Subject: Deep-well plate for our extraction kits

Hello,

We sell DNA extraction kits and want our own disposable 96-well deep-well plate with V-shaped well bottoms. Users fill it, seal it, spin it and run it on a magnetic-bead processor, normally once. We expect 500,000 a year.

Each well must take 2.2 ml with at least 2 mm of free wall above, for plug mats. The last drops must gather under a pipette tip on the well's axis. Contents are water, ethanol, DMSO or bleach, stored down to -80 °C. Some labs autoclave the empty plate at 121 °C. Nothing may leach into the sample.

It must fit existing equipment:
- ANSI/SLAS footprint 127.76 x 85.48 mm, within 0.25; foot flange 2.41 mm high, within 0.38, and at least 1.27 wide.
- Wells at 9 mm pitch, A1 at 14.38 and 11.24 mm from the edges; well ends at least 1 mm above the table.
- The processor's comb is set for wells 42.3 mm deep. Its heater, 110 x 74 mm, has a round pocket for each well, 8.2 mm across and 8 deep.
- Centrifuge at 3,500 g, all wells full. The buckets accept hard flat pads, 110 x 74 mm, of any thickness.

Sealing film, 0.1 mm thick, needs at least 0.6 mm of flat land round every well; the heat sealer presses with 300 N. Robots grip the long sides with about 15 N. Plates, bare or film-sealed, must stack without sliding off, and the user must see which end is column 1.

Please aim for 90 g or less and a factory cost below €1.20, packed.

We are a mid-sized labware maker with a toolroom, thermoforming, welding and assembly lines, clean-room moulding and printing. Regular suppliers cover machined and sheet-metal parts, rubber, extrusions and bought components.

Regards,
Product management, extraction kits

---

**What the plate has to survive**

The equipment fixes the footprint, pitch and well depth. That leaves four hard cases:
- 2.2 ml plus free wall in a 9 mm pitch.
- Well ends that enter round pockets.
- Spinning full at 3,500 g, or 34,335 m/s².
- Release from a mould with 96 deep wells.

**Getting 2.2 ml into a 9 mm pitch**

1. *Square wells.* A round well with an 8.3 mm mouth, 42.3 deep with 0.5° of draft, holds only about 2.1 ml to the brim, even with a flat bottom. A square one makes use of the corners.

2. *Shared walls.* Separate square wells with 0.7 mm walls and 1 mm of mould steel between them would have 6.6 mm mouths: 6.6² x 42.3 = 1.8 ml. So neighbours share one wall, 0.7 mm thick at the top and about 1.3 at its root. The mouth is 8.3 mm. An 8.5 mm mouth would leave only 0.5 mm of land for the film.

3. *Round ends under the grid.* Even with 1.35 mm corner radii, a square end that enters an 8.2 mm pocket could be only 6.6 mm across outside. I change to round tubes for the lowest part: 8 mm outside, 0.7 mm wall, 8.2 mm long with the end cone. A 45° funnel joins square to round, so no flat ledge holds liquid.

4. *A shallow V.* The bottom is a pyramid of 110° included angle with a 0.9 mm blunt point on the axis. A 60° cone would be about 5.5 mm deep and leave only about 1.7 mm of free wall. Well corners are rounded at 0.65 mm to reduce wicking.

Capacity: about 2.17 ml in the square length and funnel, plus 0.23 ml in the tube, gives 2.4 ml. With 2.2 ml in, the free wall is 200 mm³ / 68 mm² = 2.9 mm.

**One piece or two**

5. A well block joined to a separate skirt would make each mould simpler, but adds a second mould and 500,000 joints a year. Thermoforming can't make shared walls between wells five times deeper than they are wide. The cost aim settles it: one injection moulding.

6. *Material: medical polypropylene.* It withstands all four liquids and an unloaded autoclave cycle. Polystyrene softens below 121 °C. Polycarbonate takes the heat, but DMSO attacks it and it costs more.

**Spinning at 3,500 g**

7. *Outer walls 1.5 mm.* Equal liquid on both sides balances the shared walls, but the outermost walls have no such support. Near the grid's root, under 29.6 mm of liquid, the pressure is 1,000 x 34,335 x 0.0296 = 1.02 MPa. Across a 7.7 mm span with fixed edges, bending stress is pL²/2t². A 0.7 mm wall would see over 60 MPa, above polypropylene's yield of about 30; 1.5 mm sees 13 MPa.

8. *Flats under the wells.* Each tube ends in a 4.5 mm flat, 1.3 mm above the base, that stands on a 1.3 mm pad. If the flats carry everything, each bears (2.2 + 1.04) g x 34,335 m/s² = 111 N, or 7.0 MPa. About 101 N a flat is expected (6.4 MPa), since part of the plate's weight stands on the flange. The floor is 0.6 mm at its thinnest.

**Hanging the wells inside a standard foot**

9. *Skirt and deck.* Both are 1.1 mm thick and open below, to save material. The flange is 2.41 mm high and 1.4 wide. It has no notches, because they would break the standard's continuous foot to save only about 0.1 g.

10. *Ribs.* Ten long ribs, three on each long side and two on each short side, join grid to skirt. They carry the sealer's load outwards and a gripper's squeeze inwards. They line up with shared walls and taper from about 0.6 mm at the foot to 1.35 under the deck. At the grid they offer about 34 mm² each in shear: 300 / 340 = 0.9 MPa, ignoring the deck. Ten short ribs stiffen the deck, and one rib backs each cut corner.

11. *Clear bay.* The long ribs arch over the heater and pad. The opening is at least 111 x 75 mm, so a 110 x 74 pad has 0.5 mm a side. It widens by 0.5° a side towards the base; if it narrowed instead, the ribs' inner ends would be undercut by about 0.08 mm.

**Sealing, stacking and telling the ends apart**

12. The grid's top stands 0.3 mm above the deck, so the sealer presses there first. The land is 0.7 mm at its narrowest.

13. A seat 0.8 mm deep in the foot drops over the deck below, with 0.2 mm of play a side and a 20° lead-in. Skirt and rib feet rest on that deck. The upper well ends then clear the lower rim by 0.2 mm, enough for 0.1 mm film.

14. Two corners are cut back 7.5 mm at the column 1 end, above a ledge at 31.5 mm. The deck has a shallow marking field at the other end.

**Making it**

- One cavity is enough: 500,000 x 45 s = 6,250 h a year at the slow end of the expected cycle.
- The mould has no slides and parts at the flange's top edge. The moving half carries 96 polished, cooled pins; the fixed half forms the underside and ribs.
- The plate shrinks onto the pins. Over the grid, ejector pins would have only 0.7 mm lands to push on, so a stripper plate forms the whole top and pushes it at once. An estimated 6 to 12 kN over 1,340 mm² of land is 4.5 to 9 MPa.
- Deep well and skirt walls have 0.5° of draft and tubes 1°. Tubes stand 1 mm apart, which leaves steel between them.
- Six hot drops feed wall crossings under the grid, one to each block of sixteen wells. Melt enters at the thickest place and the scars lie between tubes.
- No release agent is used, because the wells touch the sample.
- Bought: the mould's hot-runner manifold and the centrifuge pads. The plate has no bought parts.

**From press to pack**

1. Mould, strip and remove by robot.
2. Mill the six gate stubs flush under suction.
3. Cool flat.
4. Inspect for flash and short fill; test for pinholes.
5. Gauge samples after a day's shrinkage.
6. Stack, bag and box, and add the pads to the kit.

**Check against the brief**

| Target | Verdict |
|---|---|
| 2.2 ml with 2 mm free | Met as liquid: 2.9 mm; missed once frozen |
| Last drops on the axis | Pyramid point is on the axis; residue to be tested |
| Footprint and well positions | Nominal sizes match; shrinkage to be gauged |
| Flange | Met: 2.41 high (2.41 within 0.38), 1.4 wide (at least 1.27) |
| Well ends 1 mm clear | Met: 1.3 mm |
| Comb depth 42.3 mm | Met: 44.2 - 1.3 - 0.6 = 42.3 mm; running fit to be tested |
| Heater pockets | 0.1 mm a side at the tube's top; to be tested |
| 3,500 g, full | Worked stresses are below yield on a 1.3 mm pad; to be tested |
| Film land 0.6 mm | Met: 0.7 mm |
| Sealer 300 N, grip 15 N | Rib shear is low; both to be tested |
| Stacking, bare or filmed | Seat engages, 0.2 mm over the rim; to be tested |
| Column 1 visible | Met by the cut corners |
| Liquids, leaching, -80 and 121 °C | Material suits the liquids and the autoclave but is brittle at -80 °C; all to be tested |
| 90 g | Missed: 100 g |
| €1.20 | Not shown: material, press time, finishing, packing and pads must be costed before release; one material, one shot, no slides and no joining serve it, but the pads add to it |

**Weak spots and open questions**

- The extra 10 g comes from draft in the shared walls and outer walls sized for spin. Thinning them would cost release or strength, so a question to the buyer: is 100 g acceptable?
- Without the pad, the side ribs reach an estimated 12 MPa at 1,000 g and would yield before 3,500 g. A full plate could then burst in the rotor, so the kit includes a hard, flat pad for each bucket, 1.3 mm thick with its adhesive and stuck down with an empty plate over it, to keep it clear of the ribs. The kit's instructions forbid spinning any plate without one, full or not: at 3,500 g, 1.5 ml a well already takes the ribs to 12 x 3.5 x 2.54 / 3.24 = 33 MPa, above yield. The pads add cost.
- A plug mat lifts the next plate out of its seat, so it stands on its flats by friction only. The kit's instructions must forbid stacking on a mat.
- The cut corners show the direction but don't stop a plate being put in backwards.
- Water grows about 9% on freezing, so 2.2 ml fills the well to the brim. Users should freeze less, and the buyer must say whether 2.0 ml is enough for frozen samples. It grows to 2.18 ml and leaves 220 / 68 = 3.2 mm free.

The model that follows is the plate alone; the pads are bought and stay in the buckets.

design.py (build123d, millimetres) builds the pieces and their assembly, and ends with product, the parts list, where each made piece names the folder of its shop programs. Its other words: bodies: what moves as one, the first standing still; order: each copy with the way it comes from, and how far; carries: the load of its use; yearly: how many are made in a year; spec: the ratings, loads, sizes and flows of such a product; tolerances: datums, sizes and fits that matter, by piece.

FILE: design.py
"""96-well deep-well plate, 2.2 ml, square wells with V-bottoms: one polypropylene moulding."""
from math import radians, sqrt, tan

from build123d import *


LENGTH, WIDTH, CORNER_R = 127.76, 85.48, 3.18  # ANSI/SLAS 1 footprint
FLANGE_H, FLANGE_W = 2.41, 1.4  # ANSI/SLAS 3 short flange
COLUMNS, ROWS, PITCH = 12, 8, 9  # ANSI/SLAS 4 well positions
HEIGHT = 44.2
SKIRT_R, EDGE_R = 2, 0.3
WALL = 1.1  # skirt and deck
DRAFT, TUBE_DRAFT, STEP_DRAFT = 0.5, 1, 3  # deep walls, well ends and low steps
RIM_L, RIM_W, RIM_H, RIM_R = 108.8, 72.8, 0.3, 1
CUT, LEDGE_Z = 7.5, 31.5  # cut corners at A1 and H1
FIELD_AT, FIELD_L, FIELD_W, FIELD_DEPTH = (60, -12.5), 14, 2.6, 0.2

MOUTH, MOUTH_R = 8.3, 0.65
WELL_DEPTH, FLOOR = 42.3, 0.6  # to suit a bead processor's comb; the floor at its thinnest
V_ANGLE, V_FLAT = 110, 0.9  # pyramid with a blunt point
TUBE_D, TUBE_H, TUBE_WALL = 8, 8.2, 0.7  # round well ends for the pockets of the processor's heater
SHOULDER = 1  # 45 degree flare from each tube into the grid
TIP_D, TIP_H = 4.5, 1.4  # cone under each tube; its flat bears the well in a centrifuge
OUTER_WALL, BLOCK_R = 1.5, 2.2  # round the outer wells, against the liquid's pressure in a centrifuge
BAY_L, BAY_W, BAY_R = 111, 75, 0.5  # SBS clear room underneath, for a heater or support pad
SEAT_DEPTH, SEAT_PLAY, SEAT_LEAD = 0.8, 0.2, 20  # stacking seat, its play a side and its lead-in angle

RIB_EDGE = 0.6  # thickness at the lower edge
SIDE_RIBS, END_RIBS = (-45, 0, 45), (-27, 27)
SHORT_SIDE_RIBS, SHORT_SIDE_Z = (-27, -18, 18, 27), 37
SHORT_END_RIBS, SHORT_END_Z = (0,), 33
CORNER_RIB_L = 3.5  # from inside the block's corner into the cut corner's wall

SLOPE = tan(radians(DRAFT))
DECK_Z = HEIGHT - RIM_H
CEILING_Z = DECK_Z - WALL
TIP_Z = HEIGHT - WELL_DEPTH - FLOOR
TUBE_Z = TIP_Z + TUBE_H
GRID_Z = TUBE_Z + SHOULDER
SKIRT_L, SKIRT_W = LENGTH - 2 * FLANGE_W, WIDTH - 2 * FLANGE_W
SEAT_L, SEAT_W = (size - 2 * (DECK_Z - FLANGE_H) * SLOPE + 2 * SEAT_PLAY for size in (SKIRT_L, SKIRT_W))
BLOCK_L, BLOCK_W = ((count - 1) * PITCH + MOUTH + 2 * OUTER_WALL for count in (COLUMNS, ROWS))
WELLS = GridLocations(PITCH, PITCH, COLUMNS, ROWS).locations
POINT_DOWN = (180, 0, 0)
DIAGONAL = Plane.XZ.rotated((0, 0, 45))


def body(inset, foot_z):
    """The skirt's drafted shape with its two stepped corners, set in from the outside by inset."""
    ledge_z, top_z = LEDGE_Z - inset, DECK_Z - inset
    foot, ledge = (inset + (z - FLANGE_H) * SLOPE for z in (foot_z, ledge_z))
    with BuildPart() as shape:
        with BuildSketch(Plane.XY.offset(foot_z)):
            RectangleRounded(SKIRT_L - 2 * foot, SKIRT_W - 2 * foot, SKIRT_R - foot)
        extrude(amount=ledge_z - foot_z, taper=DRAFT)
        with BuildSketch(Plane.XY.offset(ledge_z)) as upper:
            Rectangle(SKIRT_L - 2 * ledge, SKIRT_W - 2 * ledge)
            chamfer(upper.vertices().group_by(Axis.X)[0], CUT - inset * (2 - sqrt(2)))
            fillet(upper.vertices(), SKIRT_R - ledge)
        extrude(amount=top_z - ledge_z, taper=DRAFT)
    return shape.part


def rib_section(end_z):
    """A rib's section from its lower edge, at the origin, up to the deck."""
    high = CEILING_Z - end_z
    with BuildSketch() as section:
        with Locations((0, high / 2)):
            Trapezoid(RIB_EDGE + 2 * high * SLOPE, high, 90 - DRAFT, rotation=180)
    return section.sketch


def ribs():
    """Tapered webs between the skirt and the block of wells; the long ones end in stacking feet."""
    with BuildPart() as webs:
        for plane, span, places, end_z in (
            (Plane.XZ, SKIRT_W, SIDE_RIBS, 0),
            (Plane.YZ, SKIRT_L, END_RIBS, 0),
            (Plane.XZ, SKIRT_W, SHORT_SIDE_RIBS, SHORT_SIDE_Z),
            (Plane.YZ, SKIRT_L, SHORT_END_RIBS, SHORT_END_Z),
        ):
            with BuildSketch(plane):
                with Locations([(place, end_z) for place in places]):
                    add(rib_section(end_z))
            extrude(amount=(span - WALL) / 2, both=True)
        # One across each cut corner
        for side in (-1, 1):
            corner = (-(BLOCK_L - BLOCK_R) / 2, side * (BLOCK_W - BLOCK_R) / 2, LEDGE_Z)
            with BuildSketch(Plane(corner, x_dir=(-side, -1, 0), z_dir=(-1, side, 0))):
                add(rib_section(LEDGE_Z))
            extrude(amount=CORNER_RIB_L)
    return webs.part


def well():
    """The room in one well, mouth at the origin and point up: a tapered square, a funnel, a tube and a pyramid."""
    bore_r, neck = TUBE_D / 2 - TUBE_WALL, HEIGHT - TUBE_Z - TUBE_WALL / 2
    low_r = bore_r - (WELL_DEPTH - neck) * tan(radians(TUBE_DRAFT))
    spread = V_FLAT + 2 * WELL_DEPTH * tan(radians(V_ANGLE / 2))
    with BuildPart() as room:
        with BuildSketch():
            Rectangle(MOUTH, MOUTH)
        extrude(amount=WELL_DEPTH, taper=DRAFT)
        fillet(room.edges().group_by(Axis.Z)[1], MOUTH_R)
        with BuildPart(mode=Mode.INTERSECT) as pyramid:
            with BuildSketch():
                Rectangle(spread, spread)
            extrude(amount=WELL_DEPTH, taper=V_ANGLE / 2)
            fillet(pyramid.edges().group_by(Axis.Z)[1], MOUTH_R)
        with BuildSketch(DIAGONAL):
            Polygon((0, 0), (bore_r + neck, 0), (bore_r, neck), (low_r, WELL_DEPTH), (0, WELL_DEPTH), align=None)
        revolve(mode=Mode.INTERSECT)
    return room.part


def well_end():
    """The outside of one well below the grid: flat, cone, tube and shoulder."""
    low_r = TUBE_D / 2 - (TUBE_H - TIP_H) * tan(radians(TUBE_DRAFT))
    with BuildPart() as end:
        with BuildSketch(DIAGONAL):
            Polygon((0, TIP_Z), (TIP_D / 2, TIP_Z), (low_r, TIP_Z + TIP_H), (TUBE_D / 2, TUBE_Z),
                    (TUBE_D / 2 + SHOULDER, GRID_Z), (0, GRID_Z), align=None)
        revolve()
    return end.part


def make_plate():
    end, room = well_end(), well()
    with BuildPart() as plate:
        # Flange, skirt and deck, hollow from below
        with BuildSketch(Plane.XY.offset(FLANGE_H)):
            RectangleRounded(LENGTH, WIDTH, CORNER_R)
        extrude(amount=-FLANGE_H, taper=DRAFT)
        add(body(0, FLANGE_H))
        fillet(plate.edges().group_by(Axis.Z)[-1], EDGE_R)
        add(body(WALL, 0), mode=Mode.SUBTRACT)

        # Sealing rim
        with BuildSketch(Plane.XY.offset(DECK_Z)):
            RectangleRounded(RIM_L, RIM_W, RIM_R)
        extrude(amount=RIM_H, taper=STEP_DRAFT)

        # Block of wells, hung from the deck and the ribs, with all their roots rounded
        with BuildSketch():
            RectangleRounded(BLOCK_L, BLOCK_W, BLOCK_R)
        block = extrude(amount=CEILING_Z, taper=DRAFT, mode=Mode.PRIVATE)
        with Locations((0, 0, CEILING_Z)):
            add(block, rotation=POINT_DOWN)
        add(ribs())
        ceiling = plate.edges().filter_by_position(Axis.Z, CEILING_Z - EDGE_R, CEILING_Z + EDGE_R)
        fillet(ceiling + plate.edges(Select.NEW), EDGE_R)

        # Bay under the block: the long ribs arch over into the block's underside
        with BuildPart(mode=Mode.SUBTRACT) as bay:
            with BuildSketch(Plane.XY.offset(GRID_Z)):
                Rectangle(BAY_L, BAY_W)
            extrude(amount=-GRID_Z, taper=-DRAFT)
            fillet(bay.edges().group_by(Axis.Z)[-1], BAY_R)

        # Stacking seat: skirt and rib feet stand on the deck of a bare or film-sealed plate below
        with BuildSketch(Plane.XY.offset(SEAT_DEPTH)):
            RectangleRounded(SEAT_L, SEAT_W, SKIRT_R - EDGE_R)
        extrude(amount=-SEAT_DEPTH, taper=-SEAT_LEAD, mode=Mode.SUBTRACT)

        # Marking field
        with BuildSketch(Plane.XY.offset(DECK_Z)):
            with Locations(FIELD_AT):
                SlotOverall(FIELD_L, FIELD_W, rotation=90)
        extrude(amount=-FIELD_DEPTH, taper=STEP_DRAFT, mode=Mode.SUBTRACT)

        # Wells: 2.4 ml to the brim, so that 2.2 ml stands about 3 below it
        with Locations(WELLS):
            add(end)
            with Locations((0, 0, HEIGHT)):
                add(room, rotation=POINT_DOWN, mode=Mode.SUBTRACT)
    return plate.part


if __name__ == "__main__":
    assembly = Compound(children=[
        Location((0, 0, 0)) * make_plate(),  # Plate-1
    ])

GRAMS, WEIGHT = 100, 0.98  # empty; weight in N
PAD = f"flat centrifuge pad {BAY_L - 1} x {BAY_W - 1} x {TIP_Z:.1f}"  # hard; fills the gap under the well ends
SERVICE_C = [-80, 121]  # 121 only in the autoclave, unloaded
DATUM_X, DATUM_Y = LENGTH / 2 - 4.5, WIDTH / 2 - 4.5  # on the flange beside its corners
BY_SKIRT = {"grip": "Plate-1", "at": [0, -SKIRT_W / 2, HEIGHT / 2]}
SET_DOWN = [[0, -WEIGHT], [4.8, -WEIGHT], [5, 0]]
AT_H1 = {"hold": "Plate-1", "at": [-(COLUMNS - 1) * PITCH / 2, -(ROWS - 1) * PITCH / 2, HEIGHT]}

product = {
    "name": "96-well deep-well plate, 2.2 ml, V-bottom",
    "yearly": 500000,
    "pieces": {"Plate": {"folder": "plate", "material": "PP medical", "finish": "translucent white plastic"}},
    "bodies": {"plate": ["Plate-1"]},
    "order": [{"put": ["Plate-1"]}],
    "carries": [{"on": ["Plate-1"], "newtons": 300}],  # a heat sealer's platen
    "tolerances": {"Plate": {  # ANSI/SLAS 1: from the base, the left edge and the back edge
        "datums": [[0, (FLANGE_W - WIDTH) / 2, 0], [-LENGTH / 2, DATUM_Y, FLANGE_H / 2],
                   [-DATUM_X, WIDTH / 2, FLANGE_H / 2]],
        "features": [{"at": [LENGTH / 2, DATUM_Y, FLANGE_H / 2], "place": 0.25},
                     {"at": [-DATUM_X, -WIDTH / 2, FLANGE_H / 2], "place": 0.25}]}},
    "spec": {
        "size": [LENGTH, WIDTH, HEIGHT],
        "grams": GRAMS,
        "mates": [["Plate-1", "SBS plate"], ["Plate-1", "wells 96"]],
        "wetted": ["Plate-1"],
        "meets": ["water", "ethanol", "DMSO", "bleach", "autoclave"],
        "range_c": SERVICE_C,
        "celsius": SERVICE_C,
        "rcf": 3500,  # with 2.2 ml a well, on PAD: each flat bears 101 N, or 6.4 MPa
        "acts": [
            {"act": "lift", "mate": "SBS plate", **BY_SKIRT, "from": 0, "to": 5, "by": ["weight"],
             "curve": [[0, 0], [0.2, WEIGHT], [5, WEIGHT]], "source": "worked"},
            {"act": "plate in nest", "mate": "SBS nest", **BY_SKIRT, "from": 0, "to": 5, "by": ["weight"],
             "curve": SET_DOWN, "source": "worked"},
            {"act": "pipette into the wells", "mate": "tip 1000", **AT_H1, "from": 0, "to": 41, "by": ["liquid drag"],
             "curve": [[0, 0], [41, 0.02]], "source": "estimate"},
            {"act": "plate grip", "mate": "robot gripper", **BY_SKIRT, "from": 0, "to": 1, "by": ["gripper pads"],
             "curve": [[0, 0], [0.5, 6], [1, 15]], "source": "usual values"},
            {"act": "rub film on", "mate": "sealing film", **AT_H1, "from": 0, "to": RIM_L, "by": ["adhesive"],
             "curve": [[0, 0], [3, 20], [RIM_L, 20]], "source": "estimate"},
            {"act": "set on the centrifuge pad", "mate": PAD, **BY_SKIRT, "from": 0, "to": 5, "by": ["weight"],
             "curve": SET_DOWN, "source": "worked"},
            {"act": "stack", "mate": "SBS plate", **BY_SKIRT, "from": 0, "to": 5, "by": ["weight"],
             "curve": SET_DOWN, "source": "worked"},
            {"act": "seal peel", "mate": "sealing film", **AT_H1, "from": 0, "to": RIM_L, "by": ["adhesive"],
             "curve": [[0, 0], [2, 15], [PITCH, 8], [RIM_L - 2, 8], [RIM_L, 0]], "source": "usual values"},
        ],
    },
}
